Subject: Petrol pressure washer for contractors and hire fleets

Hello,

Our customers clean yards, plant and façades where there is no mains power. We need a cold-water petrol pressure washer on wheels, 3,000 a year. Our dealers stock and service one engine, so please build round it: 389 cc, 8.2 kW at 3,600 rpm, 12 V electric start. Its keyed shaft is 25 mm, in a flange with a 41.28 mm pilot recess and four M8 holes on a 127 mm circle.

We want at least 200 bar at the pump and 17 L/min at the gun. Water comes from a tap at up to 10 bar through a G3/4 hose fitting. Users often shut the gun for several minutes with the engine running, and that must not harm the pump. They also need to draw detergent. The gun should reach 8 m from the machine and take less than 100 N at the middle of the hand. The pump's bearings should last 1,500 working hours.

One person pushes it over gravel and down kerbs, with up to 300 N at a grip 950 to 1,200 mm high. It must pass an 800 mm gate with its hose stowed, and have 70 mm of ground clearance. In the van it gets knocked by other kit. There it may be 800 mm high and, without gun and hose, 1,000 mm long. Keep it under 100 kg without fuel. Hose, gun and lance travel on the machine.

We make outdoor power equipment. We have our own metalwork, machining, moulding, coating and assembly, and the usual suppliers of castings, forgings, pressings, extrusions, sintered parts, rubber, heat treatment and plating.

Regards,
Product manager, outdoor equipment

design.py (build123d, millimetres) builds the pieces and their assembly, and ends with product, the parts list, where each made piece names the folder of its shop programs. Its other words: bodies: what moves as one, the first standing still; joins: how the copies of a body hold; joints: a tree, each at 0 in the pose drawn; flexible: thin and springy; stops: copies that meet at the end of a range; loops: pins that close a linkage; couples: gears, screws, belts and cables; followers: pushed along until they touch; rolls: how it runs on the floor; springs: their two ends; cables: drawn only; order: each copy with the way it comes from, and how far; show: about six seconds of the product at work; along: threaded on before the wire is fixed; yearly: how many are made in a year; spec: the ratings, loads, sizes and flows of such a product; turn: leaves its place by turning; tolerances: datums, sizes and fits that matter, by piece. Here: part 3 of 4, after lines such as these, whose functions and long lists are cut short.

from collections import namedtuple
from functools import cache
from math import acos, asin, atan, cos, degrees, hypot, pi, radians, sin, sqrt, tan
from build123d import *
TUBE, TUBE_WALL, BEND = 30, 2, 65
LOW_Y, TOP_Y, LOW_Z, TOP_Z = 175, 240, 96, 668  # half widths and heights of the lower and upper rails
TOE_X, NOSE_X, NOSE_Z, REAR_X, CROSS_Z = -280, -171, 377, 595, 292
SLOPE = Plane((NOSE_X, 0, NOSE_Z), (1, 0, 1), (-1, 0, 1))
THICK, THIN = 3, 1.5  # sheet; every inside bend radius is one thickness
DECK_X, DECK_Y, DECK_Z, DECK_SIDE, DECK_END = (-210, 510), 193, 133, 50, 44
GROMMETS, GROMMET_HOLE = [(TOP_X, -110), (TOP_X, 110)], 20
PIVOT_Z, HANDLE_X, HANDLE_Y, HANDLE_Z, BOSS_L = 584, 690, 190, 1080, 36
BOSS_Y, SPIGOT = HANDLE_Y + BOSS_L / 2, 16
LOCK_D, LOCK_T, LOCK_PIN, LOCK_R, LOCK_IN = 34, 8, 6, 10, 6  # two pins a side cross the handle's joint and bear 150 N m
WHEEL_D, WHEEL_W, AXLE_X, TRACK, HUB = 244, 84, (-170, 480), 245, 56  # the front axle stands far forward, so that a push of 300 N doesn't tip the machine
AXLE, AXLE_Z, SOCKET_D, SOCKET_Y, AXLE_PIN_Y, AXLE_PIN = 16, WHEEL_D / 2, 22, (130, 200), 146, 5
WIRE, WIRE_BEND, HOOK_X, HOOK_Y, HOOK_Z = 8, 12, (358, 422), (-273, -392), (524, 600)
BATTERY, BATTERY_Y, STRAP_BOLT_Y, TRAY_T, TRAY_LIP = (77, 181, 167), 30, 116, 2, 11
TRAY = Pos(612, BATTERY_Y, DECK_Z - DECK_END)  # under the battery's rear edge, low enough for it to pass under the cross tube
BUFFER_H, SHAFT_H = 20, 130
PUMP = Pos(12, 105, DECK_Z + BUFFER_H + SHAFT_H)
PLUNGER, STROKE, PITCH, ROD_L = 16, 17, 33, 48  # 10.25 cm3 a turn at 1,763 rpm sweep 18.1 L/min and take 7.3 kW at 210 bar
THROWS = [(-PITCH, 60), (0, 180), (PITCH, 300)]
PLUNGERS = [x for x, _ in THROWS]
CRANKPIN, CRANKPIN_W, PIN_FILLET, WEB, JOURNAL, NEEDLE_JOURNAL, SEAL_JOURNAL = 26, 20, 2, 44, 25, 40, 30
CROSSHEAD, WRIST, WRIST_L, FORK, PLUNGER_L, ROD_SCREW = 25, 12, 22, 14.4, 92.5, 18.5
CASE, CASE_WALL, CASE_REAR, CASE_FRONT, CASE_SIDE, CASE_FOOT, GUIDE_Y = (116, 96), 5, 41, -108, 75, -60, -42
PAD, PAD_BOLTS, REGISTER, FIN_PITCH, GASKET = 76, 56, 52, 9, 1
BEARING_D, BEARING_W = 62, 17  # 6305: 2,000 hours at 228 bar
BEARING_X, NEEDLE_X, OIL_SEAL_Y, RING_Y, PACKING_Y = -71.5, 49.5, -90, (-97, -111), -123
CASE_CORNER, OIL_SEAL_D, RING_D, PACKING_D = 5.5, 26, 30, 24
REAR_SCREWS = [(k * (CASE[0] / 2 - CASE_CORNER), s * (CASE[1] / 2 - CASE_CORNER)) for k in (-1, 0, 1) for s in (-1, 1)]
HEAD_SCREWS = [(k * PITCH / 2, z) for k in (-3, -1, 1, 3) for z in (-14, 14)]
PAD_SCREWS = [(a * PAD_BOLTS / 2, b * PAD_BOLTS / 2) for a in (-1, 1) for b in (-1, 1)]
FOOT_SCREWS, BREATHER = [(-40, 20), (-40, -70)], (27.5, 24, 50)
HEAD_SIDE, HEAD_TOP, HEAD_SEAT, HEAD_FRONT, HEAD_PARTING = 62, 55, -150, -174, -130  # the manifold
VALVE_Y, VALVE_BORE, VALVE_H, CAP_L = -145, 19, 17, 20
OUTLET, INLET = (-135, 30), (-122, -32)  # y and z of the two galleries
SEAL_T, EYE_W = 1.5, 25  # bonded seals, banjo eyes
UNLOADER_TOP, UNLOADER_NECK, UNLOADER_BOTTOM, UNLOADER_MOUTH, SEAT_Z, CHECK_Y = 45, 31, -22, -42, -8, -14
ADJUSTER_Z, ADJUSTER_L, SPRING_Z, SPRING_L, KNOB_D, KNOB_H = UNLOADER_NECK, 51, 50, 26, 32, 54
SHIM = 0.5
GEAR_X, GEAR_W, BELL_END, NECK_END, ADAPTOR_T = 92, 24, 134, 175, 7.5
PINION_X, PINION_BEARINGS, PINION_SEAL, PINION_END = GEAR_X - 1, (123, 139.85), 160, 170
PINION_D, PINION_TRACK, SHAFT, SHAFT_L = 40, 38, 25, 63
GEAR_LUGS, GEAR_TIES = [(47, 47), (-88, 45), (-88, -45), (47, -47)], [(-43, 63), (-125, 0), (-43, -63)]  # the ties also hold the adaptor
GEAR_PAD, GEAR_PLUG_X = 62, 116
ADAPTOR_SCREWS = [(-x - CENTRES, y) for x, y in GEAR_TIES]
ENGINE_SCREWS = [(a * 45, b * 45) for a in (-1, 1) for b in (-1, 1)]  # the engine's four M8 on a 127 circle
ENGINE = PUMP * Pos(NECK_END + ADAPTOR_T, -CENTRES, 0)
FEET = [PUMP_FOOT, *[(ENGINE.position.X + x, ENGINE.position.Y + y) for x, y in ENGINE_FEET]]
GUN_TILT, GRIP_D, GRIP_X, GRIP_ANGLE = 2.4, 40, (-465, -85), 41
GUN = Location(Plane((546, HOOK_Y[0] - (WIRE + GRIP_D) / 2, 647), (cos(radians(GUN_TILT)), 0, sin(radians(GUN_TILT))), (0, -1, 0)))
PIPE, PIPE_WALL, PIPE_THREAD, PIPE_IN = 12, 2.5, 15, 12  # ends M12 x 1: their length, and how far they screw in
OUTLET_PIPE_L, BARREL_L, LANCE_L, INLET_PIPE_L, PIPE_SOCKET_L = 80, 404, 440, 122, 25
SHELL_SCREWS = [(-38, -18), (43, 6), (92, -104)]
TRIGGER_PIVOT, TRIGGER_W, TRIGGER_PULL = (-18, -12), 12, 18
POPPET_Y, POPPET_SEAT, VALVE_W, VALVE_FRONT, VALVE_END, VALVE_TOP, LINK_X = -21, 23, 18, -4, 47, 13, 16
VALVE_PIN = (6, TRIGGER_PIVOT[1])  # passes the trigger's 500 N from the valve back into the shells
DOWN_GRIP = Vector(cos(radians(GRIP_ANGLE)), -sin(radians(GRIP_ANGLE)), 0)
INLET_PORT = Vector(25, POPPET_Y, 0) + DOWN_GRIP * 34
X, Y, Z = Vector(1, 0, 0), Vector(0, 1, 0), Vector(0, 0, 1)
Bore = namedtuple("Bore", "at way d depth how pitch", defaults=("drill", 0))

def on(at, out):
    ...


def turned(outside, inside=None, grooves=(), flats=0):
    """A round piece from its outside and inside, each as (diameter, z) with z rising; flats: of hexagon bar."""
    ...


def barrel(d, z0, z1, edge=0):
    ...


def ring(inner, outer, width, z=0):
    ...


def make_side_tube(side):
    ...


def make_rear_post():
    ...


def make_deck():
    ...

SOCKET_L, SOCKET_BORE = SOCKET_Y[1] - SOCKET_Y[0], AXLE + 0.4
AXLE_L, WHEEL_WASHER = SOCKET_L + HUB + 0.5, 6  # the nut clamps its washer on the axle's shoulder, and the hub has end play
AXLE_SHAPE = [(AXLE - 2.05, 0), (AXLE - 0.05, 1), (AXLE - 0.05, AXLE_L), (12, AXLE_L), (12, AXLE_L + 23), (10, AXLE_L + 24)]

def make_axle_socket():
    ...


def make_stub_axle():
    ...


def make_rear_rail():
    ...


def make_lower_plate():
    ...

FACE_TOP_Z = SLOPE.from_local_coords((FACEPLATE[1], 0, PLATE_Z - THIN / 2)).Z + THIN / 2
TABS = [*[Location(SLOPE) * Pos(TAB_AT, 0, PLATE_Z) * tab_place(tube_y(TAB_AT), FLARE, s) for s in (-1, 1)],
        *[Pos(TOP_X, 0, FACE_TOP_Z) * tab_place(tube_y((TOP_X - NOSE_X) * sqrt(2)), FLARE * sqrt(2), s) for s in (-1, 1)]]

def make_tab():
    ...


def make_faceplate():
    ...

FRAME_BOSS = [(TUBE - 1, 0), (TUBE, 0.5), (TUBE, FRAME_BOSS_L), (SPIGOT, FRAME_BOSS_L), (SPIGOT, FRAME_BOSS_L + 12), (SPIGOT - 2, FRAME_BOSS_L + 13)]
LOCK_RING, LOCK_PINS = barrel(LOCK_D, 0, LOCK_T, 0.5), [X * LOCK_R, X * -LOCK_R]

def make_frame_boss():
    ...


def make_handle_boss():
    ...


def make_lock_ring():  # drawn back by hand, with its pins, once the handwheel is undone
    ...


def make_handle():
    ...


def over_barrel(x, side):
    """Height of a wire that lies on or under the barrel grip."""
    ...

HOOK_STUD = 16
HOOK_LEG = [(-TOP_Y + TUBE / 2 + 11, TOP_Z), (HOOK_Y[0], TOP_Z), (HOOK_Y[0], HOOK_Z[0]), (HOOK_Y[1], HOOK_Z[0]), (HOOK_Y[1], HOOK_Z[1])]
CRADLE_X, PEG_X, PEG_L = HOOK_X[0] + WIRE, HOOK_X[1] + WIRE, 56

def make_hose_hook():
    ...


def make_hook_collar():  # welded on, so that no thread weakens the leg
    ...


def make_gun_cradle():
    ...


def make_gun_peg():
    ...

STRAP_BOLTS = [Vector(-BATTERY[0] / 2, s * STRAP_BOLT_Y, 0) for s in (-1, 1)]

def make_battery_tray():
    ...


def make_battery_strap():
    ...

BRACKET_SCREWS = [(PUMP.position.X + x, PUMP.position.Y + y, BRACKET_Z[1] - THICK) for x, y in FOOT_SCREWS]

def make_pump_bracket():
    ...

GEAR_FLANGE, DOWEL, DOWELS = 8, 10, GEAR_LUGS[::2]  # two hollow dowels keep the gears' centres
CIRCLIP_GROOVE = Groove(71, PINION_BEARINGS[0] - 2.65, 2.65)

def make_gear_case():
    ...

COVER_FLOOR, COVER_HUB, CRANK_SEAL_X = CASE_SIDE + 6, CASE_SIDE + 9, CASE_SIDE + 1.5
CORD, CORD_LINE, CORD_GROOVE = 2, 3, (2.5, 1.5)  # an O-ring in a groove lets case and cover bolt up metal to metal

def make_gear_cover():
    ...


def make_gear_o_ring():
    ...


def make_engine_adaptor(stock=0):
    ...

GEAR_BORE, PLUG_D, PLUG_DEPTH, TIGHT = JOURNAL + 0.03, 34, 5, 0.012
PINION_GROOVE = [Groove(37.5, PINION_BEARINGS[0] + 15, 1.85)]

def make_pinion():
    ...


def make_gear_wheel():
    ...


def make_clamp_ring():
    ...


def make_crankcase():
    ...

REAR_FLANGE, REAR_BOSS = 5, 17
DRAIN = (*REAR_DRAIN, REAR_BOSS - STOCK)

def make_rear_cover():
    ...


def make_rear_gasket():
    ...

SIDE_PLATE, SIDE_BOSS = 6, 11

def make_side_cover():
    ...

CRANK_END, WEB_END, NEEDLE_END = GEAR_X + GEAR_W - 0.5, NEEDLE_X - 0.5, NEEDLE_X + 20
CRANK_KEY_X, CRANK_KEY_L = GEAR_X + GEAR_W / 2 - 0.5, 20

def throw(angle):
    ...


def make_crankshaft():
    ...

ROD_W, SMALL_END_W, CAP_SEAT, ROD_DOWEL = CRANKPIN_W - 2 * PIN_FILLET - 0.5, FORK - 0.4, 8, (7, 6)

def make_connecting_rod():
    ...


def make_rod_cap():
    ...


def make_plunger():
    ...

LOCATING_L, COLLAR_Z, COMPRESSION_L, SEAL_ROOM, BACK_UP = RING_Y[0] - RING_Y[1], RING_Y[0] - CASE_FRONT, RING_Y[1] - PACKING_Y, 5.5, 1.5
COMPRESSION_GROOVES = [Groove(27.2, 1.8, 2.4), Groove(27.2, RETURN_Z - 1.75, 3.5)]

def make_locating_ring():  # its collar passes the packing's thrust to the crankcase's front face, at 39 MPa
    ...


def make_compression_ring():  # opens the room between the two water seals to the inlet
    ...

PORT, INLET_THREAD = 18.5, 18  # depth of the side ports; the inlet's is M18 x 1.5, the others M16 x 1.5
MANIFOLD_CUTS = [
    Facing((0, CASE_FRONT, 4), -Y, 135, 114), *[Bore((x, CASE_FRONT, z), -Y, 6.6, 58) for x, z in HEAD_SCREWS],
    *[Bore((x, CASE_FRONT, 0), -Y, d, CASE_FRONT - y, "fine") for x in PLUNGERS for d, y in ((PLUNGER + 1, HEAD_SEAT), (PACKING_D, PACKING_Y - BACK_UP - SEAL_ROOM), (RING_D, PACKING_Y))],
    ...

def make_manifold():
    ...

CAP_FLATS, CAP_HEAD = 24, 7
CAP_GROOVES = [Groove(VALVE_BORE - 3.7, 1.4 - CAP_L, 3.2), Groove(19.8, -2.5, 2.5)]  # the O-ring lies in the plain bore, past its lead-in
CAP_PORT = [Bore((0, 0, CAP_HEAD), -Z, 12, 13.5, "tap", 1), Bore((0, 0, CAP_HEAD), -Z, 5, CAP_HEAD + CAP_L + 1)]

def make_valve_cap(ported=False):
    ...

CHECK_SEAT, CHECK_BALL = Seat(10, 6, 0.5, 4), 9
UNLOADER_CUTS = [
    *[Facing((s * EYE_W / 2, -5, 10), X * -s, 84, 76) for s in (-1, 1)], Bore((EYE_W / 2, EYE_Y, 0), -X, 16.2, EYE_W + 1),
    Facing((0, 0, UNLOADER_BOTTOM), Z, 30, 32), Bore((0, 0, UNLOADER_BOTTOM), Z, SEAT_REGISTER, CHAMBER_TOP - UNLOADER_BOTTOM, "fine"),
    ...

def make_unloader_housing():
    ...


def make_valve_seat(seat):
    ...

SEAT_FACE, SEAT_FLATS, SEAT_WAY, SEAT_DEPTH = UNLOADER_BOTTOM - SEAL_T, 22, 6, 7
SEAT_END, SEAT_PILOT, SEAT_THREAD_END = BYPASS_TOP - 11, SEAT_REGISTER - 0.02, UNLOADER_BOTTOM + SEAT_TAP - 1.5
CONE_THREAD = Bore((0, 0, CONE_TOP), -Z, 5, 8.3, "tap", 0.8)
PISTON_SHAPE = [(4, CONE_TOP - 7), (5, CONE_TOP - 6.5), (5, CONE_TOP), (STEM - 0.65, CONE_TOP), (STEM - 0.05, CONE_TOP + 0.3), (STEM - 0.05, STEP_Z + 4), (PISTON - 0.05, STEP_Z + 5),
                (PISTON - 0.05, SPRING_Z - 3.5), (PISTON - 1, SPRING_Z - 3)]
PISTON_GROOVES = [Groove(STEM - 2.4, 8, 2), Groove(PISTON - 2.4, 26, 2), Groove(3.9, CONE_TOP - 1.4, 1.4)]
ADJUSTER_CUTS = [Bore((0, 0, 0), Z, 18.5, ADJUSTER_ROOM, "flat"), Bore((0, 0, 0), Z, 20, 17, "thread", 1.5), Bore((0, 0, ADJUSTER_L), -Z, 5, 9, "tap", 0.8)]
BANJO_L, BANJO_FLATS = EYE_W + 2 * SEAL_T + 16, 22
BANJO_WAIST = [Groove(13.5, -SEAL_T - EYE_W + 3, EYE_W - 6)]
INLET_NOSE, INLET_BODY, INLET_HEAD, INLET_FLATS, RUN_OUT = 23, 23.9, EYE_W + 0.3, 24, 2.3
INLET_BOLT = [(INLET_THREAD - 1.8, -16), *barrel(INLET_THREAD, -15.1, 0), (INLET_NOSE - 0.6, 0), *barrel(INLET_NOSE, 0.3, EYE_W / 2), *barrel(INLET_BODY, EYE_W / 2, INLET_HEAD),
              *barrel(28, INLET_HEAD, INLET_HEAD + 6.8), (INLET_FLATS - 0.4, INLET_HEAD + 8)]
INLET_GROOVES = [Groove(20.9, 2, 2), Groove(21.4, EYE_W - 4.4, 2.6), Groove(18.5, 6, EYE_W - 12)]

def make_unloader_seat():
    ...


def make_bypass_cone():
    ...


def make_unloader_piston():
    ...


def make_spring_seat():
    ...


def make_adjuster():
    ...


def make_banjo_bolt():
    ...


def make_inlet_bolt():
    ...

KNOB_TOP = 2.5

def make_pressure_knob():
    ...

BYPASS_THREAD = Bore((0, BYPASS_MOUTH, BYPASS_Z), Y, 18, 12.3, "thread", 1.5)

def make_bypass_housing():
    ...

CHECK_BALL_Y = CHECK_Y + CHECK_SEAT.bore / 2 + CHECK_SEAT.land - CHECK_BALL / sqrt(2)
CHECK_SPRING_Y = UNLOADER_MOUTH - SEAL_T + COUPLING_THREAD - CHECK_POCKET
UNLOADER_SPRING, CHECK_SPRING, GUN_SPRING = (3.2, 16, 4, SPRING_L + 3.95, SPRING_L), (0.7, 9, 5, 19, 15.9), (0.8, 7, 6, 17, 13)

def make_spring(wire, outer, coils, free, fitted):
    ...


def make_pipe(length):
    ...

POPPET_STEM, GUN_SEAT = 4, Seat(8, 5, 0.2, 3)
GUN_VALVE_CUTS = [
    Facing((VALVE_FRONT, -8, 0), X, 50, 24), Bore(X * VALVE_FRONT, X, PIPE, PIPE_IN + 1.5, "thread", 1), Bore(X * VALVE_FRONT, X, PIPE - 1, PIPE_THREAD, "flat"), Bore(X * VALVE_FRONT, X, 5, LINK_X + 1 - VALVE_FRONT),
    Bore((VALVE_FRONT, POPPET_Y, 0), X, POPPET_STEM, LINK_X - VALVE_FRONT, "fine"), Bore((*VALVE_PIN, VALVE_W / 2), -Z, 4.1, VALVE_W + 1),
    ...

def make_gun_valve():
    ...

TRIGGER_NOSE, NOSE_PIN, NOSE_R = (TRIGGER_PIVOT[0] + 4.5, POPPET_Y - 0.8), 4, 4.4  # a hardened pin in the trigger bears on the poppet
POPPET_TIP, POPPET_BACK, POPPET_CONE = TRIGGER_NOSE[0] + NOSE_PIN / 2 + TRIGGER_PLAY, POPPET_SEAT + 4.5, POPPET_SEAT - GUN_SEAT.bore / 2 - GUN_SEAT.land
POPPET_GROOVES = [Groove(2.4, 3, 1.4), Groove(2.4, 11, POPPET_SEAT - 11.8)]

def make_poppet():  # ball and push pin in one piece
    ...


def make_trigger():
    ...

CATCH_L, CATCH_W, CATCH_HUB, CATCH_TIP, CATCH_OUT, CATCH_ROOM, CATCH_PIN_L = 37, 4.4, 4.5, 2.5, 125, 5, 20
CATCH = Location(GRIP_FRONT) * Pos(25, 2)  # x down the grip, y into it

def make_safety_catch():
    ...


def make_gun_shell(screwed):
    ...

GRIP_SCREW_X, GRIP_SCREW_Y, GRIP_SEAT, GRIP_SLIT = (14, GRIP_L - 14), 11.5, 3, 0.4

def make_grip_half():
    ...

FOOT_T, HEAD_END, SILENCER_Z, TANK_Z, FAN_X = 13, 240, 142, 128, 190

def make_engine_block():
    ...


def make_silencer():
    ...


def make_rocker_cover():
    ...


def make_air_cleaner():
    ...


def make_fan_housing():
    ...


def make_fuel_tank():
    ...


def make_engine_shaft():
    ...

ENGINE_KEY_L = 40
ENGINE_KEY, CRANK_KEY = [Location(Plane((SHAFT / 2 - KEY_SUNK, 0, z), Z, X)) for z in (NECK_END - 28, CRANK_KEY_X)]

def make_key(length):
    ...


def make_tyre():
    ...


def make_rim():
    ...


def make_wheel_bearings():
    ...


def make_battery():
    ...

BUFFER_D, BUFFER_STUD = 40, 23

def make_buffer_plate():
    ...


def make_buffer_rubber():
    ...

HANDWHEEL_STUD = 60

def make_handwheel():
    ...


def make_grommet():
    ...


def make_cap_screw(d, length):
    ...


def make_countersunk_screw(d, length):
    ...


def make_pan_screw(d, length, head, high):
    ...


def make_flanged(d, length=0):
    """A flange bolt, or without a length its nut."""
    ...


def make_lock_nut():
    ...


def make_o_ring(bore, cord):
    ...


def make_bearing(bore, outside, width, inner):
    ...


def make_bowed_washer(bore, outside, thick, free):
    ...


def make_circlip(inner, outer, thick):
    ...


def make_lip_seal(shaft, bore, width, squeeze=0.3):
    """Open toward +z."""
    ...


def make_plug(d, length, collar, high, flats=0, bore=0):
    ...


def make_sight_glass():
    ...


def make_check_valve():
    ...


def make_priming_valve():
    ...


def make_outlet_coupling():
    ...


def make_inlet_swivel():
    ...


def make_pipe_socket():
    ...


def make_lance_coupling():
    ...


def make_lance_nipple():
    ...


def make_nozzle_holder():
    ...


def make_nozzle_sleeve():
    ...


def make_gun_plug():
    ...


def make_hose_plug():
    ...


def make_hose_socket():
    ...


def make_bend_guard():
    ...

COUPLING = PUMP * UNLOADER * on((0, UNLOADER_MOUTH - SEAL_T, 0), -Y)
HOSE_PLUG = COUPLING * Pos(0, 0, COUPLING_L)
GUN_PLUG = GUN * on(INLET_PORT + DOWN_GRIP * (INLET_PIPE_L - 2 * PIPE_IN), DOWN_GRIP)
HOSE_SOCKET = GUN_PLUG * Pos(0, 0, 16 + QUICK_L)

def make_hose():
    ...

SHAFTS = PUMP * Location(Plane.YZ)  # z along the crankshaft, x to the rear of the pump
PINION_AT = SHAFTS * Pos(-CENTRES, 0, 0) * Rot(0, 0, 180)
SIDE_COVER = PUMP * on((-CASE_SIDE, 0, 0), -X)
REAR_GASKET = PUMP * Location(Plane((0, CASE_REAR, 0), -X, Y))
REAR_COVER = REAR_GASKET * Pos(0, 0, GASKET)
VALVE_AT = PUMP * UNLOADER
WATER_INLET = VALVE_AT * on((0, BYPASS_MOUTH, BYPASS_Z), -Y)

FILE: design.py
CRANKPINS = [SHAFTS * Pos(throw(angle) + Z * z) for z, angle in THROWS]
RODS = [pin * Rot(0, 0, 180 + degrees(asin(throw(angle).Y / ROD_L))) for pin, (_, angle) in zip(CRANKPINS, THROWS)]
WRISTS = [(rod * Pos(ROD_L, 0, 0)).position for rod in RODS]
CAPS = [PUMP * on((x, HEAD_FRONT, INLET[1]), -Y) for x in PLUNGERS] + [PUMP * on((x, VALVE_Y, HEAD_TOP), Z) for x in PLUNGERS]

GALLERY_ENDS = [PUMP * on((HEAD_SIDE, *gallery), X) for gallery in (OUTLET, INLET)]
EYES = [PUMP * on((-HEAD_SIDE, *gallery), -X) for gallery in (OUTLET, INLET)]
OIL_PORTS = [SHAFTS * on(Y * s * GEAR_PAD + Z * GEAR_PLUG_X, Y * s) for s in (1, -1)] + [PUMP * Pos(BREATHER), REAR_COVER * Pos(DRAIN)]
AXLES = [Location(Plane((x, s * SOCKET_Y[0], AXLE_Z), X * -s, Y * s)) for x in AXLE_X for s in (-1, 1)]
LOCKS = [on((REAR_X, s * (BOSS_Y - BOSS_L), PIVOT_Z), Y * -s) for s in (-1, 1)]
HANDWHEELS = [lock * Pos(0, 0, LOCK_T) for lock in LOCKS]
WHEELS = [axle * Pos(0, 0, SOCKET_L) for axle in AXLES]
GRIPS = [GUN * Pos(GRIP_X[0], 0, 0) * Rot(turn, 0, 0) for turn in (0, 180)]
GUN_PORTS = [GUN * on((LINK_X + 1, VALVE_TOP, 0), Y), GUN * on((VALVE_END, POPPET_Y, 0), X)]
LANCE_X = GRIP_X[0] - 36 - 20 + PIPE_IN
NOZZLE = GUN * on((LANCE_X - LANCE_L + PIPE_IN, 0, 0), -X)


def up(z):
    return Pos(0, 0, z)


def bore_at(x, y):
    """On a plunger's axis, looking toward the manifold."""
    return PUMP * on((x, y, 0), -Y)


def forward(x):
    return GUN * on((x, 0, 0), -X)


def copies(piece, places):
    return [place * piece for place in places]


if __name__ == "__main__":
    assembly = Compound(children=[
        make_side_tube(1),  # Far tube-1
        make_side_tube(-1),  # Near tube-1
        *copies(make_rear_post(), [Pos(0, s * LOW_Y, 0) for s in (-1, 1)]),  # Rear post
        make_deck(),  # Deck-1
        *copies(make_axle_socket(), AXLES),  # Axle socket
        make_rear_rail(),  # Rear rail-1
        *copies(make_frame_boss(), [on((REAR_X, s * BOSS_Y, PIVOT_Z), Y * s) for s in (-1, 1)]),  # Frame boss
        Location(SLOPE) * make_lower_plate(),  # Lower plate-1
        *copies(make_tab(), TABS),  # Tab
        TRAY * make_battery_tray(),  # Battery tray-1
        Location(SLOPE) * make_faceplate(),  # Faceplate-1
        *copies(make_flanged(6, 12), [tab * up(THICK + THIN) for tab in TABS]),  # Faceplate bolt
        *copies(make_flanged(6), [tab * Rot(180, 0, 0) for tab in TABS]),  # Faceplate nut
        *copies(make_grommet(), [Pos(x, y, FACE_TOP_Z) for x, y in GROMMETS]),  # Grommet
        make_handle(),  # Handle-1
        *copies(make_handle_boss(), [on((REAR_X, s * BOSS_Y, PIVOT_Z), Y * -s) for s in (-1, 1)]),  # Handle boss
        *copies(make_lock_ring(), LOCKS),  # Lock ring
        *copies(turned(barrel(LOCK_PIN, -BOSS_L - LOCK_IN, LOCK_T, 0.6)), [lock * Pos(at) for lock in LOCKS for at in LOCK_PINS]),  # Lock pin
        *copies(make_handwheel(), HANDWHEELS),  # Handwheel
        make_hose_hook(),  # Hose hook-1
        make_gun_cradle(),  # Gun cradle-1
        on((PEG_X, HOOK_Y[0] + WIRE_BEND - 1, over_barrel(PEG_X, 1)), -Y) * make_gun_peg(),  # Gun peg-1
        *copies(make_hook_collar(), [on((x, -TOP_Y - TUBE / 2, TOP_Z), -Y) for x in HOOK_X]),  # Hook collar
        *copies(make_flanged(WIRE), [on((x, -TOP_Y + TUBE / 2, TOP_Z), Y) for x in HOOK_X]),  # Hook nut
        *copies(make_stub_axle(), AXLES),  # Stub axle
        *copies(ring(3, AXLE_PIN, SOCKET_D, -SOCKET_D / 2), [axle * on((0, 0, AXLE_PIN_Y - SOCKET_Y[0]), Y) for axle in AXLES]),  # Axle pin
        *copies(make_wheel_bearings(), WHEELS),  # Wheel bearings
        *copies(make_rim(), WHEELS),  # Rim
        *copies(make_tyre(), WHEELS),  # Tyre
        *copies(ring(13, 30, WHEEL_WASHER, AXLE_L), AXLES),  # Wheel washer
        *copies(make_lock_nut(), [axle * up(AXLE_L + WHEEL_WASHER) for axle in AXLES]),  # Wheel nut
        TRAY * make_battery(),  # Battery-1
        TRAY * make_battery_strap(),  # Battery strap-1
        *copies(make_flanged(6, 12), [TRAY * Pos(at + Z * THIN) for at in STRAP_BOLTS]),  # Strap bolt
        *copies(make_flanged(6), [TRAY * on(at - Z * TRAY_T, -Z) for at in STRAP_BOLTS]),  # Strap nut
        *copies(make_buffer_plate(), [Pos(x, y, DECK_Z) for x, y in FEET] + [on((x, y, DECK_Z + BUFFER_H), -Z) for x, y in FEET]),  # Foot plate
        *copies(make_buffer_rubber(), [Pos(x, y, DECK_Z) for x, y in FEET]),  # Foot rubber

        *copies(make_flanged(8), [on((x, y, DECK_Z - THICK), -Z) for x, y in FEET] + [Pos(*at, DECK_Z + BUFFER_H + (FOOT_T if k else THICK)) for k, at in enumerate(FEET)]),  # Foot nut
        make_pump_bracket(),  # Pump bracket-1
        *copies(make_flanged(6, 12), [on(at, -Z) for at in BRACKET_SCREWS]),  # Bracket bolt
        ENGINE * make_engine_block(),  # Engine block-1
        ENGINE * make_silencer(),  # Silencer-1
        ENGINE * make_rocker_cover(),  # Rocker cover-1
        ENGINE * make_air_cleaner(),  # Air cleaner-1
        ENGINE * make_fan_housing(),  # Fan housing-1
        ENGINE * make_fuel_tank(),  # Fuel tank-1
        PINION_AT * make_engine_shaft(),  # Engine shaft-1
        PINION_AT * ENGINE_KEY * make_key(ENGINE_KEY_L),  # Engine key-1
        PINION_AT * up(NECK_END) * make_engine_adaptor(),  # Engine adaptor-1
        *copies(make_countersunk_screw(8, 110), [PINION_AT * Pos(x, y, NECK_END + ADAPTOR_T) for x, y in ADAPTOR_SCREWS]),  # Adaptor screw
        *copies(make_flanged(8, 25), [PINION_AT * on((x, y, NECK_END), -Z) for x, y in ENGINE_SCREWS]),  # Engine bolt
        SHAFTS * make_gear_case(),  # Gear case-1
        SHAFTS * up(GEAR_X - CORD_GROOVE[1] / 2) * make_gear_o_ring(),  # Gear O-ring-1
        *copies(ring(8.4, DOWEL, DOWEL, -DOWEL / 2), [SHAFTS * Pos(x, y, GEAR_X) for x, y in DOWELS]),  # Hollow dowel
        SHAFTS * make_gear_cover(),  # Gear cover-1
        *copies(make_cap_screw(8, 25), [SHAFTS * Pos(x, y, GEAR_X + GEAR_FLANGE) for x, y in GEAR_LUGS]),  # Gear case screw

        *copies(ring(8.7, 14, 1), [SHAFTS * Pos(x, y, COVER_FLOOR) for x, y in PAD_SCREWS] + GUN_PORTS[:1]),  # Bonded seal M8
        *copies(make_cap_screw(8, 20), [SHAFTS * Pos(x, y, COVER_FLOOR + 1) for x, y in PAD_SCREWS] + [SIDE_COVER * Pos(x, y, SIDE_PLATE) for x, y in PAD_SCREWS]),  # Cover screw
        PINION_AT * make_pinion(),  # Pinion-1
        PINION_AT * up(PINION_X) * turned(barrel(PLUG_D + 0.08, 0, PLUG_DEPTH), [(PLUG_D - 2, 0), (PLUG_D - 2, 4), (0, 4), (0, PLUG_DEPTH)]),  # Core plug-1
        PINION_AT * up(PINION_BEARINGS[0]) * make_bearing(PINION_D, 68, 15, True),  # Bearing 6008 inner-1
        PINION_AT * up(PINION_BEARINGS[0]) * make_bearing(PINION_D, 68, 15, False),  # Bearing 6008 outer-1
        PINION_AT * up(PINION_BEARINGS[1]) * make_bearing(PINION_D, 62, 12, True),  # Bearing 61908 inner-1
        PINION_AT * up(PINION_BEARINGS[1]) * make_bearing(PINION_D, 62, 12, False),  # Bearing 61908 outer-1
        PINION_AT * up(PINION_GROOVE[0].z) * make_circlip(37.5, 46.5, 1.75),  # Pinion circlip-1
        PINION_AT * up(PINION_BEARINGS[0] - 2.5) * make_circlip(59, CIRCLIP_GROOVE.d, 2.5),  # Case circlip-1
        PINION_AT * on((0, 0, PINION_SEAL + 7), -Z) * make_lip_seal(PINION_TRACK, 62, 7),  # Pinion seal-1
        SHAFTS * up(GEAR_X) * make_gear_wheel(),  # Gear wheel-1
        SHAFTS * CRANK_KEY * make_key(CRANK_KEY_L),  # Crank key-1
        SHAFTS * up(GEAR_X + GEAR_W) * make_clamp_ring(),  # Clamp ring-1
        SHAFTS * up(GEAR_X + GEAR_W + 4) * make_cap_screw(8, 20),  # Gear bolt-1
        SHAFTS * up(CRANK_SEAL_X) * make_lip_seal(SEAL_JOURNAL, 47, 7),  # Crank seal-1
        *copies(make_sight_glass(), [SIDE_COVER * up(SIDE_BOSS), SHAFTS * on((GEAR_PAD, 0, GEAR_PLUG_X), X)]),  # Sight glass
        *copies(ring(16.7, 24, SEAL_T), [*OIL_PORTS, *GALLERY_ENDS, EYES[0], EYES[0] * up(SEAL_T + EYE_W), COUPLING * up(-SEAL_T)]),  # Bonded seal M16
        *copies(make_plug(16, 10, 24, 12, 17, 3), [port * up(SEAL_T) for port in OIL_PORTS[::2]]),  # Breather
        *copies(make_plug(16, 10, 23, 9, 17), [port * up(SEAL_T) for port in (*OIL_PORTS[1::2], GALLERY_ENDS[0])]),  # Plug
        GALLERY_ENDS[1] * up(SEAL_T) * make_plug(16, 10, 23, 24, 19),  # Thermal valve-1
        PUMP * make_crankcase(),  # Crankcase-1
        REAR_GASKET * make_rear_gasket(),  # Rear gasket-1
        REAR_COVER * make_rear_cover(),  # Rear cover-1
        *copies(make_cap_screw(5, 16), [REAR_COVER * Pos(x, y, REAR_FLANGE) for x, y in REAR_SCREWS]),  # Rear cover screw
        SIDE_COVER * make_side_cover(),  # Side cover-1
        SHAFTS * up(CASE_SIDE - 1.6) * make_o_ring(REGISTER - 0.5, 2.5),  # Cover O-ring-1
        SHAFTS * up(1.6 - CASE_SIDE) * make_o_ring(BEARING_D - 0.5, 2.5),  # Side O-ring-1
        SHAFTS * make_crankshaft(),  # Crankshaft-1
        SHAFTS * up(BEARING_X) * make_bearing(JOURNAL, BEARING_D, BEARING_W, True),  # Bearing 6305 inner-1
        SHAFTS * up(BEARING_X) * make_bearing(JOURNAL, BEARING_D, BEARING_W, False),  # Bearing 6305 outer-1
        SHAFTS * up(BEARING_X - 1.2) * make_circlip(23.9, 30, 1.2),  # Crank circlip-1
        SHAFTS * up(NEEDLE_X) * ring(NEEDLE_JOURNAL + 0.03, REGISTER, NEEDLE_END - NEEDLE_X),  # Needle bearing-1
        *copies(make_connecting_rod(), RODS),  # Connecting rod
        *copies(ring(5.3, *ROD_DOWEL, -ROD_DOWEL[1] / 2), [rod * on((0, s * ROD_SCREW, 0), X) for rod in RODS for s in (-1, 1)]),  # Rod dowel
        *copies(make_rod_cap(), RODS),  # Rod cap
        *copies(make_cap_screw(5, 20), [rod * on((-CAP_SEAT, s * ROD_SCREW, 0), -X) for rod in RODS for s in (-1, 1)]),  # Rod screw
        *copies(make_plunger(), [on(at, -Y) for at in WRISTS]),  # Plunger
        *copies(turned(barrel(WRIST, 0, WRIST_L, 0.5)), [on(at - X * WRIST_L / 2, X) for at in WRISTS]),  # Wrist pin
        *copies(make_lip_seal(PLUNGER, OIL_SEAL_D, 7), [bore_at(x, RING_Y[0]) * Rot(180, 0, 0) for x in PLUNGERS]),  # Plunger oil seal
        *copies(make_locating_ring(), [bore_at(x, RING_Y[0]) for x in PLUNGERS]),  # Locating ring
        *copies(make_compression_ring(), [bore_at(x, RING_Y[1]) for x in PLUNGERS]),  # Compression ring
        *copies(make_o_ring(27, 1.8), [bore_at(x, RING_Y[1] - COMPRESSION_GROOVES[0].z - 1.2) for x in PLUNGERS]),  # Ring O-ring
        *copies(make_lip_seal(PLUNGER, PACKING_D, 5, 0.6), [bore_at(x, y) for y in (RING_Y[1], PACKING_Y - BACK_UP) for x in PLUNGERS]),  # Water seal
        *copies(ring(PLUNGER + 0.05, PACKING_D, BACK_UP), [bore_at(x, PACKING_Y) for x in PLUNGERS]),  # Back-up ring
        PUMP * make_manifold(),  # Manifold-1
        *copies(make_cap_screw(6, 55), [PUMP * on((x, HEAD_SEAT, z), -Y) for x, z in HEAD_SCREWS]),  # Manifold screw
        *copies(make_check_valve(), [cap * up(-CAP_L - VALVE_H) for cap in CAPS]),  # Check valve
        *copies(make_valve_cap(), CAPS[:5]),  # Valve cap
        CAPS[5] * make_valve_cap(True),  # Ported cap-1
        *copies(make_o_ring(15, 2.4), [cap * up(CAP_GROOVES[0].z + 1.6) for cap in CAPS]),  # Cap O-ring
        CAPS[5] * up(CAP_HEAD) * ring(12.7, 18, SEAL_T),  # Bonded seal M12-1
        CAPS[5] * up(CAP_HEAD + SEAL_T) * make_priming_valve(),  # Priming valve-1
        VALVE_AT * make_unloader_housing(),  # Unloader housing-1
        VALVE_AT * make_bypass_housing(),  # Bypass housing-1
        EYES[0] * up(2 * SEAL_T + EYE_W) * make_banjo_bolt(),  # Banjo bolt-1
        EYES[1] * up(SEAL_T) * make_inlet_bolt(),  # Inlet bolt-1
        EYES[1] * up(SEAL_T + INLET_GROOVES[0].z + 1) * make_o_ring(20.5, 1.5),  # Inlet O-ring-1
        EYES[1] * up(SEAL_T + INLET_GROOVES[1].z + 1.3) * make_o_ring(21, 2),  # Eye O-ring-1
        VALVE_AT * make_unloader_seat(),  # Unloader seat-1
        VALVE_AT * up(SEAT_FACE) * ring(14.7, 22, SEAL_T),  # Bonded seal M14-1
        VALVE_AT * up(SEAT_END + 4.2) * make_o_ring(9, 1.8),  # Seat O-ring-1
        VALVE_AT * make_bypass_cone(),  # Bypass cone-1
        VALVE_AT * make_unloader_piston(),  # Unloader piston-1
        VALVE_AT * up(PISTON_GROOVES[0].z + 1) * make_o_ring(4.5, 1.5),  # Stem O-ring-1
        VALVE_AT * up(PISTON_GROOVES[1].z + 1) * make_o_ring(7.5, 1.5),  # Piston O-ring-1
        VALVE_AT * up(SPRING_Z) * make_spring_seat(),  # Spring seat-1
        VALVE_AT * up(SPRING_Z) * make_spring(*UNLOADER_SPRING),  # Unloader spring-1
        VALVE_AT * up(SPRING_Z + SPRING_L) * ring(10, 16, SHIM),  # Setting shim-1
        VALVE_AT * up(ADJUSTER_Z) * make_adjuster(),  # Adjuster-1
        VALVE_AT * up(ADJUSTER_Z) * make_pressure_knob(),  # Pressure knob-1
        VALVE_AT * up(ADJUSTER_Z + ADJUSTER_L + KNOB_TOP) * make_pan_screw(5, 8, 9.5, 3.7),  # Knob screw-1
        VALVE_AT * on((0, CHECK_Y + CHECK_SEAT.length, 0), -Y) * make_valve_seat(CHECK_SEAT),  # Check seat-1
        VALVE_AT * Pos(0, CHECK_BALL_Y, 0) * Sphere(CHECK_BALL / 2),  # Check ball-1
        VALVE_AT * on((0, CHECK_SPRING_Y, 0), Y) * make_spring(*CHECK_SPRING),  # Check spring-1
        COUPLING * make_outlet_coupling(),  # Outlet coupling-1
        *copies(ring(18.7, 26, SEAL_T), [WATER_INLET, EYES[1]]),  # Bonded seal M18
        WATER_INLET * up(SEAL_T) * make_inlet_swivel(),  # Inlet swivel-1
        GUN * make_gun_shell(False),  # Near shell-1
        GUN * make_gun_shell(True),  # Far shell-1
        *copies(make_pan_screw(3.5, 13, 6.6, 2.9), [GUN * on((*at, -3), -Z) for at in SHELL_SCREWS]),  # Shell screw
        GUN * make_gun_valve(),  # Gun valve-1
        GUN * on((POPPET_SEAT - GUN_SEAT.length, POPPET_Y, 0), X) * make_valve_seat(GUN_SEAT),  # Gun seat-1
        GUN * on((0, POPPET_Y, 0), X) * make_poppet(),  # Poppet-1
        GUN * on((POPPET_GROOVES[0].z + 0.7, POPPET_Y, 0), X) * make_o_ring(2.3, 1),  # Poppet O-ring-1
        GUN * on((POPPET_BACK, POPPET_Y, 0), X) * make_spring(*GUN_SPRING),  # Gun spring-1
        GUN_PORTS[0] * up(1) * make_plug(8, 8, 12, 3),  # Link plug-1
        GUN_PORTS[1] * ring(10.7, 16, SEAL_T),  # Bonded seal M10-1
        GUN_PORTS[1] * up(SEAL_T) * make_plug(10, 8, 14, 3),  # Spring plug-1
        GUN * make_trigger(),  # Trigger-1
        GUN * Pos(*TRIGGER_NOSE, -TRIGGER_W / 2) * turned(barrel(NOSE_PIN, 0, TRIGGER_W, 0.4)),  # Nose pin-1
        GUN * CATCH * up((CATCH_W - CATCH_ROOM) / 2) * make_safety_catch(),  # Safety catch-1
        GUN * CATCH * up(CATCH_W - CATCH_ROOM / 2 - 0.2) * make_bowed_washer(4.3, 9, 0.2, 1),  # Catch washer-1
        GUN * CATCH * up(-CATCH_PIN_L / 2) * turned(barrel(4, 0, CATCH_PIN_L, 0.4)),  # Catch pin-1
        *copies(turned(barrel(4, 0, 24, 0.4)), [GUN * Pos(*at, -12) for at in (TRIGGER_PIVOT, VALVE_PIN)]),  # Gun pin
        GUN * on(INLET_PORT - DOWN_GRIP * PIPE_IN, DOWN_GRIP) * make_pipe(INLET_PIPE_L),  # Inlet pipe-1
        GUN_PLUG * make_gun_plug(),  # Gun plug-1
        forward(VALVE_FRONT + PIPE_IN) * make_pipe(OUTLET_PIPE_L),  # Outlet pipe-1
        forward(GRIP_X[1] + PIPE_SOCKET_L) * make_pipe_socket(),  # Pipe socket-1
        forward(GRIP_X[1] + PIPE_IN) * make_pipe(BARREL_L),  # Barrel-1
        *copies(make_grip_half(), GRIPS),  # Grip half
        *copies(make_pan_screw(2.9, 9.5, 5.6, 2.4), [half * Pos(x, -GRIP_SCREW_Y, GRIP_SEAT) for half in GRIPS for x in GRIP_SCREW_X]),  # Grip screw
        forward(GRIP_X[0]) * make_lance_coupling(),  # Lance coupling-1
        forward(GRIP_X[0] - 36) * make_lance_nipple(),  # Lance nipple-1

        forward(LANCE_X) * make_pipe(LANCE_L),  # Lance-1
        NOZZLE * make_nozzle_holder(),  # Nozzle holder-1
        NOZZLE * make_nozzle_sleeve(),  # Nozzle sleeve-1
        make_hose(),  # Hose-1
        HOSE_PLUG * make_hose_plug(),  # Hose plug-1
        HOSE_SOCKET * make_hose_socket(),  # Hose socket-1
        HOSE_PLUG * up(6) * make_bend_guard(),  # Plug guard-1
        HOSE_SOCKET * up(20) * make_bend_guard(),  # Socket guard-1
    ])


def made(folder, material, finish, *threads):
    return {"folder": folder, "material": material, "finish": finish, **({"threads": list(threads)} if threads else {})}


def bought(name, material, finish, grams, *threads):
    return {"bought": name, "material": material, "finish": finish, "grams": grams, **({"threads": list(threads)} if threads else {})}


def male(d, pitch, z0, z1, at=(0, 0, 0), way=Z):
    return {"male": True, "d": d, "pitch": pitch, "from": Vector(at) + way * z0, "to": Vector(at) + way * z1}


def female(*size, **place):
    return {**male(*size, **place), "male": False}


def tapped(cuts):
    return [female(c.d, c.pitch, 0, c.depth, at=c.at, way=c.way) for c in cuts if isinstance(c, Bore) and c.pitch]


def pipe(folder, length):
    return made(folder, "stainless steel 304", "stainless steel", male(PIPE, 1, 0, PIPE_THREAD), male(PIPE, 1, length - PIPE_THREAD, length))


def o_ring(size):
    return {"bought": f"ORING {size}", "material": "rubber NBR"}


def flange_bolt(d, length, grams):
    return bought(f"hex flange bolt M{d} x {length}, class 8.8, zinc plated, DIN 6921", "steel, class 8.8", ZINC, grams, male(d, COARSE[d], 0, -length))


def flange_nut(d, grams):
    return bought(f"serrated flange nut M{d}, class 8, zinc plated, DIN 6923", "steel, class 8", ZINC, grams, female(d, COARSE[d], 0, d))


def bonded_seal(size, grams):
    return bought(f"bonded seal {size}, nitrile, 400 bar", "zinc steel with a nitrile rubber lip", ZINC, grams)


def n(name, *numbers):
    """Copies by name: a count, or first and last."""
    first, last = (1, *numbers)[-2:] if numbers else (1, 1)
    return [f"{name}-{k}" for k in range(first, last + 1)]


def one(*names):
    return [f"{name}-1" for name in names]


def put(names, way=None, travel=60, **more):
    return {"put": [names] if isinstance(names, str) else names, **({"from": way, "travel": travel} if way else {}), **more}


def group(name, steps, *way, **more):
    return [{"group": name, "steps": steps}, put("@" + name, *way, **more)]


def out(place, axis=Z):
    return (place * Pos(axis)).position - place.position


def hinge(name, base, place, **more):
    return {"name": name, "type": "hinge", "on": base, "moves": name, "at": place.position, "axis": out(place), **more}


def slide(name, place, travel, **more):
    return {"name": name, "type": "slide", "on": "frame", "moves": name, "at": place.position, "axis": out(place), "range": travel, **more}


def screw(name, place, turns, holds_by):
    return {**hinge(name, "frame", place), "type": "screw", "pitch": 1.5, "range": turns, "comes_out": True, "holds_by": holds_by}


def spot(place, *at):
    return (place * Pos(*at)).position


BAR, COARSE = 230, {6: 1, 8: 1.25}

S235, ALLOY, BRASS, FORGED, NYLON, STAINLESS, GEAR_STEEL = "mild steel S235", "aluminium A380", "brass C360", "brass CW617N", "PA6-GF30", "stainless steel 303", "case-hardening steel 16MnCr5"
S355, HARD_STAINLESS = "structural steel S355", "stainless steel 420"
PAINT, DARK, BLACK, PLASTIC, ZINC, RUBBER = "#77787a paint", "#38393b paint", "#1c1c1e paint", "#303032 plastic", "zinc steel", "black rubber"
MOTOR = "petrol engine 389 cc, 8.2 kW, shaft 25 mm, with 12 V starter, key switch and circuit protector"
WHEEL = "pneumatic wheel 10 inch, 244 x 84, bore 16, 135 kg"
BUFFER = "rubber buffer mount 40 x 20 M8, two studs 23 mm"
HOSE = "pressure hose assembly DN8, 300 bar, with 3/8 quick couplings and bend guards"
SPRAY = "adjustable high and low pressure nozzle, orifice drilled to 1.40, 250 bar"
BACK, DOWN, SIDE = out(GUN, X), out(GUN, DOWN_GRIP), out(GUN)
SIDES, LOCK_TRAVEL = [(1, -Y), (2, Y)], LOCK_IN + 0.75
LOOSENED = {f"handwheel {k}": 360 * LOCK_TRAVEL / 1.5 for k, _ in SIDES}
UNLOCKED = {**LOOSENED, **{f"lock {k}": LOCK_TRAVEL for k, _ in SIDES}}
CORNERS = [(k + 1, out(axle)) for k, axle in enumerate(AXLES)]
DRAWN_BACK = {f"{name}-{k + 1}": Y * (-WEB / 2 - 1.4 - throw(angle).X) for k, (_, angle) in enumerate(THROWS) for name in ("Connecting rod", "Plunger", "Wrist pin")}

FRAME_STEPS = [
    put("Far tube-1"), put("Rear rail-1", -Y), put("Near tube-1", -Y), put(n("Rear post", 2), -Z, 200), put("Lower plate-1", SLOPE.z_dir),
    *[put([f"Tab-{k}", f"Tab-{k + 2}", f"Frame boss-{k}"], -way) for k, way in SIDES], put("Deck-1", path=[Z * 60, Y * -450]),
    *[put(f"Axle socket-{k}", way, 80) for k, way in CORNERS], put("Battery tray-1", path=[Z * 20, X * 200])]
PUMP_STEPS = [
    put("Crankcase-1"), put("Needle bearing-1", X),
    *[step for k in (1, 2, 3) for step in group(f"plunger {k}", [put(f"Plunger-{k}"), put(f"Connecting rod-{k}", Y), put(f"Wrist pin-{k}", X)], Y, 200)],
    *group("crank", [put("Crankshaft-1"), put(one("Bearing 6305 inner", "Bearing 6305 outer"), -X), put("Crank circlip-1", -X)], -X, 200, aside=DRAWN_BACK),
    *[step for k, rod in enumerate(RODS) for step in (put(n("Rod dowel", 2 * k + 1, 2 * k + 2), out(rod, -X)), put(f"Rod cap-{k + 1}", out(rod, -X)), put(n("Rod screw", 2 * k + 1, 2 * k + 2), out(rod, -X), 70))],
    *group("side cover", [put("Side cover-1"), put("Side O-ring-1", X)], -X), put(n("Cover screw", 5, 8) + one("Sight glass"), -X),
    put("Rear gasket-1", Y), put("Rear cover-1", Y), put(n("Rear cover screw", 6) + ["Bonded seal M16-4"], Y), put("Plug-2", Y), put("Bonded seal M16-3", Z), put("Breather-2", Z),
    put(n("Plunger oil seal", 3), -Y, 70), put(n("Locating ring", 3), -Y),
    *group("manifold", [
        put("Manifold-1"), put(n("Water seal", 4, 6), Y), put(n("Back-up ring", 3), Y),
        *[step for k in (1, 2, 3) for step in group(f"packing {k}", [put(f"Compression ring-{k}"), put(f"Ring O-ring-{k}", Y), put(f"Water seal-{k}", Y)], Y)],
        put(n("Check valve", 3), -Y), put(n("Check valve", 4, 6), Z),
        *[step for k, cap in enumerate(n("Valve cap", 5) + one("Ported cap")) for step in group(f"cap {k + 1}", [put(cap), put(f"Cap O-ring-{k + 1}", out(CAPS[k], -Z))], out(CAPS[k]))],
        put("Bonded seal M12-1", Z), put("Priming valve-1", Z), put(n("Bonded seal M16", 5, 6), X), put(one("Thermal valve") + ["Plug-3"], X)], -Y, 80),
    put(n("Manifold screw", 8), -Y, 80), put(["Bonded seal M16-7", "Bonded seal M18-2"], -X),
    *group("unloader", [
        put("Unloader housing-1"), *group("piston", [put("Unloader piston-1"), put("Stem O-ring-1", -Z), put("Piston O-ring-1", Z)], Z, 70), put("Bypass cone-1", -Z),
        put("Bonded seal M14-1", -Z), *group("seat", [put("Unloader seat-1"), put("Seat O-ring-1", -Z)], -Z), put("Bypass housing-1", -Z),
        *[put(name, Z) for name in one("Spring seat", "Unloader spring", "Setting shim", "Adjuster", "Pressure knob", "Knob screw")],
        *[put(name, -Y) for name in [*one("Check seat", "Check ball", "Check spring"), "Bonded seal M16-9", *one("Outlet coupling", "Bonded seal M18", "Inlet swivel")]]], -X),
    put("Bonded seal M16-8", -X), put("Banjo bolt-1", -X), *group("inlet bolt", [put("Inlet bolt-1"), put("Eye O-ring-1", X), put("Inlet O-ring-1", X)], -X),
    *group("gear cover", [put("Gear cover-1"), put("Cover O-ring-1", -X)], X), put(one("Crank seal") + n("Bonded seal M8", 4), X), put(n("Cover screw", 4), X), put("Crank key-1", Y),
    *[put(name, X) for name in one("Gear wheel", "Clamp ring", "Gear bolt", "Gear O-ring")], put(n("Hollow dowel", 2), X),
    *group("gear case", [
        put("Gear case-1"), put("Pinion seal-1", -X, 100),
        *group("pinion", [put("Pinion-1"), put("Core plug-1", -X), put(one("Bearing 6008 inner", "Bearing 6008 outer"), X), put("Pinion circlip-1", X), put(one("Bearing 61908 inner", "Bearing 61908 outer"), X)], -X, 100),
        put("Case circlip-1", -X), put("Sight glass-2", Y), put("Bonded seal M16-1", Z), put("Breather-1", Z), put("Bonded seal M16-2", -Z), put("Plug-1", -Z)], X),
    put(n("Gear case screw", 4), X, 90), put("Engine adaptor-1", X), put(n("Adaptor screw", 3), X, 120), put("Pump bracket-1", -Z), put(n("Bracket bolt", 2), path=[Z * -20, X * 60])]
GUN_STEPS = [
    put("Gun valve-1"), put("Gun seat-1", BACK), *group("poppet", [put("Poppet-1"), put("Poppet O-ring-1", -BACK)], BACK, 70), put(one("Gun spring", "Bonded seal M10"), BACK), put("Spring plug-1", BACK),
    put("Bonded seal M8-5", out(GUN, Y)), put("Link plug-1", out(GUN, Y)), *[put(name, DOWN) for name in one("Inlet pipe", "Gun plug")],
    *[put(name, -BACK) for name in one("Outlet pipe", "Pipe socket", "Barrel", "Lance coupling")],
    put(["Far shell-1", "Grip half-2"], -SIDE), put(n("Gun pin", 2) + one("Catch pin"), SIDE), *group("trigger", [put("Trigger-1"), put("Nose pin-1", SIDE)], SIDE, aside={"Poppet-1": BACK * 2.2}),
    put("Safety catch-1", SIDE), put("Catch washer-1", SIDE), put(one("Near shell", "Grip half"), SIDE),
    put(n("Shell screw", 3) + n("Grip screw", 3, 4), -SIDE), put(n("Grip screw", 2), SIDE),
    *group("lance", [put("Lance-1"), put("Lance nipple-1", BACK), put(one("Nozzle holder", "Nozzle sleeve"), -BACK)], -BACK)]

product = {
    "name": "Petrol pressure washer",
    "yearly": 3000,
    "pieces": {
        "Far tube": made("far_tube", S235, PAINT), "Near tube": made("near_tube", S235, PAINT), "Rear post": made("rear_post", S235, PAINT), "Deck": made("deck", S235, PAINT),
        "Axle socket": made("axle_socket", S235, PAINT), "Rear rail": made("rear_rail", S235, PAINT), "Frame boss": made("frame_boss", S235, PAINT, female(10, 1.5, 0, FRAME_BOSS[-1][1])),
        "Lower plate": made("lower_plate", S235, PAINT), "Tab": made("tab", S235, PAINT), "Battery tray": made("battery_tray", S235, PAINT),
        "Faceplate": made("faceplate", S235, PAINT), "Handle": made("handle", S235, PAINT), "Handle boss": made("handle_boss", S235, PAINT), "Lock ring": made("lock_ring", S235, ZINC),
        "Hose hook": made("hose_hook", S355, ZINC, *[male(WIRE, COARSE[WIRE], 0, HOOK_STUD, at=(x, *HOOK_LEG[0]), way=-Y) for x in HOOK_X]), "Hook collar": made("hook_collar", S235, ZINC),
        "Gun cradle": made("gun_cradle", S355, ZINC), "Gun peg": made("gun_peg", S355, ZINC), "Stub axle": made("stub_axle", "steel C45", ZINC, male(12, 1.75, AXLE_L + 2.7, AXLE_SHAPE[-1][1])),
        "Battery strap": made("battery_strap", S235, PAINT), "Pump bracket": made("pump_bracket", S235, PAINT), "Engine adaptor": made("engine_adaptor", S235, DARK),
        "Gear case": made("gear_case", ALLOY, DARK), "Gear cover": made("gear_cover", ALLOY, DARK),
        "Pinion": made("pinion", GEAR_STEEL, "steel"), "Gear wheel": made("gear_wheel", GEAR_STEEL, "steel"), "Clamp ring": made("clamp_ring", "steel C45", "steel"),
        "Crankcase": made("crankcase", ALLOY, DARK), "Rear cover": made("rear_cover", ALLOY, DARK), "Rear gasket": made("rear_gasket", "rubber NBR", RUBBER), "Side cover": made("side_cover", ALLOY, DARK),
        "Crankshaft": made("crankshaft", GEAR_STEEL, "steel"), "Connecting rod": made("connecting_rod", ALLOY, "aluminium"), "Rod cap": made("rod_cap", ALLOY, "aluminium"),
        "Plunger": made("plunger", HARD_STAINLESS, "stainless steel"), "Locating ring": made("locating_ring", BRASS, "brass"), "Compression ring": made("compression_ring", BRASS, "brass"),
        "Manifold": made("manifold", FORGED, "brass", *tapped(MANIFOLD_CUTS)), "Valve cap": made("valve_cap", BRASS, "brass", male(22, 1.5, -9.2, -2.5)),
        "Ported cap": made("ported_cap", BRASS, "brass", male(22, 1.5, -9.2, -2.5), *tapped(CAP_PORT)),
        "Unloader housing": made("unloader_housing", FORGED, "brass", male(20, 1.5, UNLOADER_NECK + 2.5, UNLOADER_TOP), *tapped(UNLOADER_CUTS)),
        "Bypass housing": made("bypass_housing", NYLON, PLASTIC, *tapped([BYPASS_THREAD])), "Banjo bolt": made("banjo_bolt", BRASS, "brass", male(16, 1.5, -BANJO_L, BANJO_WAIST[0].z)),
        "Inlet bolt": made("inlet_bolt", BRASS, "brass", male(INLET_THREAD, 1.5, INLET_BOLT[0][1], -RUN_OUT)),
        "Check seat": made("check_seat", HARD_STAINLESS, "stainless steel"), "Gun seat": made("gun_seat", HARD_STAINLESS, "stainless steel"),
        "Unloader seat": made("unloader_seat", HARD_STAINLESS, "stainless steel", male(14, 1, SEAT_FACE + 2, SEAT_THREAD_END)), "Bypass cone": made("bypass_cone", HARD_STAINLESS, "stainless steel", *tapped([CONE_THREAD])),
        "Unloader piston": made("unloader_piston", STAINLESS, "stainless steel", male(5, 0.8, PISTON_SHAPE[0][1], PISTON_GROOVES[2].z)),
        "Spring seat": made("spring_seat", BRASS, "brass"), "Unloader spring": made("unloader_spring", "spring steel", "steel"), "Adjuster": made("adjuster", BRASS, "brass", *tapped(ADJUSTER_CUTS)),
        "Pressure knob": made("pressure_knob", "PP", "black plastic"), "Check spring": made("check_spring", "stainless steel 304", "stainless steel"),
        "Near shell": made("near_shell", NYLON, PLASTIC), "Far shell": made("far_shell", NYLON, PLASTIC), "Trigger": made("trigger", NYLON, PLASTIC), "Grip half": made("grip_half", NYLON, PLASTIC),
        "Safety catch": made("safety_catch", NYLON, PLASTIC),
        "Gun valve": made("gun_valve", FORGED, "brass", *tapped(GUN_VALVE_CUTS)), "Poppet": made("poppet", HARD_STAINLESS, "stainless steel"), "Gun spring": made("gun_spring", "stainless steel 304", "stainless steel"),
        "Inlet pipe": pipe("inlet_pipe", INLET_PIPE_L), "Outlet pipe": pipe("outlet_pipe", OUTLET_PIPE_L), "Barrel": pipe("barrel", BARREL_L), "Lance": pipe("lance", LANCE_L),

        "Engine block": bought(MOTOR, "cast aluminium", "#55565a paint", 21000, *[female(8, 1.25, 0, 22, at=(0, y, z), way=X) for y, z in ENGINE_SCREWS]),
        "Silencer": bought(MOTOR, "pressed steel", BLACK, 2400), "Rocker cover": bought(MOTOR, "pressed steel", "chrome", 250), "Air cleaner": bought(MOTOR, "PP", "black plastic", 700),
        "Fan housing": bought(MOTOR, "pressed steel", BLACK, 6500), "Fuel tank": bought(MOTOR, "pressed steel", BLACK, 1900), "Engine shaft": bought(MOTOR, "forged steel", "steel", 400),
        "Wheel bearings": bought(WHEEL, "bearing steel", "steel", 125), "Rim": bought(WHEEL, S235, "chrome", 700), "Tyre": bought(WHEEL, "rubber", RUBBER, 1000),
        "Battery": bought("sealed lead battery 12 V 20 Ah, 181 x 77 x 167", "ABS", "black plastic", 5900),
        "Foot plate": bought(BUFFER, ZINC, ZINC, 28, male(8, 1.25, 0, -BUFFER_STUD)), "Foot rubber": bought(BUFFER, "rubber, 55 shore a", RUBBER, 23),
        "Handwheel": bought(f"star knob 50, M10x{HANDWHEEL_STUD} stud", "pa6, glass-filled, on a steel stud", "black plastic", 75, male(10, 1.5, 0, -HANDWHEEL_STUD)),
        "Grommet": bought("rubber grommet for a 20 mm hole, 20 x 14, 1.5 mm panel", "rubber", RUBBER, 2), "Axle pin": bought("spring pin 5 x 22, ISO 8752", "spring steel", "blackened steel", 2),
        "Lock pin": bought("hardened dowel pin 6 m6 x 50, stainless C1, ISO 8734", "stainless steel", "stainless steel", 11), "Wheel nut": {"bought": "ISO7040 M12"},
        "Wheel washer": bought("heavy washer DIN7349 13 x 30 x 6, zinc plated", "steel", ZINC, 27),
        "Faceplate bolt": {**flange_bolt(6, 12, 7.5), "finish": PAINT}, "Strap bolt": flange_bolt(6, 12, 7.5), "Bracket bolt": flange_bolt(6, 12, 7.5), "Engine bolt": flange_bolt(8, 25, 19),
        "Hook nut": flange_nut(WIRE, 8), "Faceplate nut": flange_nut(6, 4), "Strap nut": flange_nut(6, 4), "Foot nut": flange_nut(8, 8),
        **{name: {"bought": size, "finish": "blackened steel"} for name, size in [
            ("Adaptor screw", "ISO10642 M8x110"), ("Gear case screw", "ISO4762 M8x25"), ("Cover screw", "ISO4762 M8x20"), ("Gear bolt", "ISO4762 M8x20"), ("Rear cover screw", "ISO4762 M5x16"),
            ("Rod screw", "ISO4762 M5x20"), ("Manifold screw", "ISO4762 M6x55"), ("Knob screw", "ISO7045 M5x8"), ("Shell screw", "TAPPING 3.5x13"), ("Grip screw", "TAPPING 2.9x9.5")]},
        "Engine key": bought("parallel key DIN6885 A 8 x 7 x 40, steel C45", "steel C45", "steel", 17), "Crank key": bought("parallel key DIN6885 A 8 x 7 x 20, steel C45", "steel C45", "steel", 8),
        "Wrist pin": bought("hardened dowel pin 12 m6 x 22, steel, ISO 8734", "hardened steel", "steel", 19), "Gun pin": {"bought": "ISO2338 4x24"},
        "Nose pin": bought("hardened dowel pin 4 m6 x 12, stainless C1, ISO 8734", "stainless steel", "stainless steel", 1.2),
        "Catch pin": {"bought": f"ISO2338 4x{CATCH_PIN_L}"}, "Catch washer": {**bought("bowed spring washer 4.3 x 9 x 0.2, stainless, free height 1, 16 N at 0.6", "stainless spring steel 301", "stainless steel", 0.08), "flexible": True},
        "Hollow dowel": bought("hollow dowel 10 x 8.4 x 10, steel", "steel", "steel", 2), "Rod dowel": bought("hollow dowel 7 x 5.3 x 6, steel", "steel", "steel", 0.8),
        "Setting shim": bought(f"shim ring DIN988 10 x 16 x {SHIM}, stainless", "stainless steel", "stainless steel", 0.5),
        **{f"Bearing {size} {part}": bought(f"ball bearing {size} C3, {sizes}", "bearing steel", "steel", grams)
           for size, sizes, *rings in [("6008", "40 x 68 x 15", 70, 120), ("61908", "40 x 62 x 12", 42, 68), ("6305", "25 x 62 x 17", 70, 160)] for part, grams in zip(("inner", "outer"), rings)},
        "Needle bearing": bought("needle roller bearing RNA49/32, 40 x 52 x 20", "bearing steel", "steel", 89), "Core plug": bought("cup core plug 34", "steel", ZINC, 10),
        **{name: {**bought(size, "spring steel", "blackened steel", grams), "flexible": True} for name, size, grams in [
            ("Pinion circlip", "external circlip DIN471 40", 6), ("Case circlip", "internal circlip DIN472 68", 18), ("Crank circlip", "external circlip DIN471 25", 2)]},
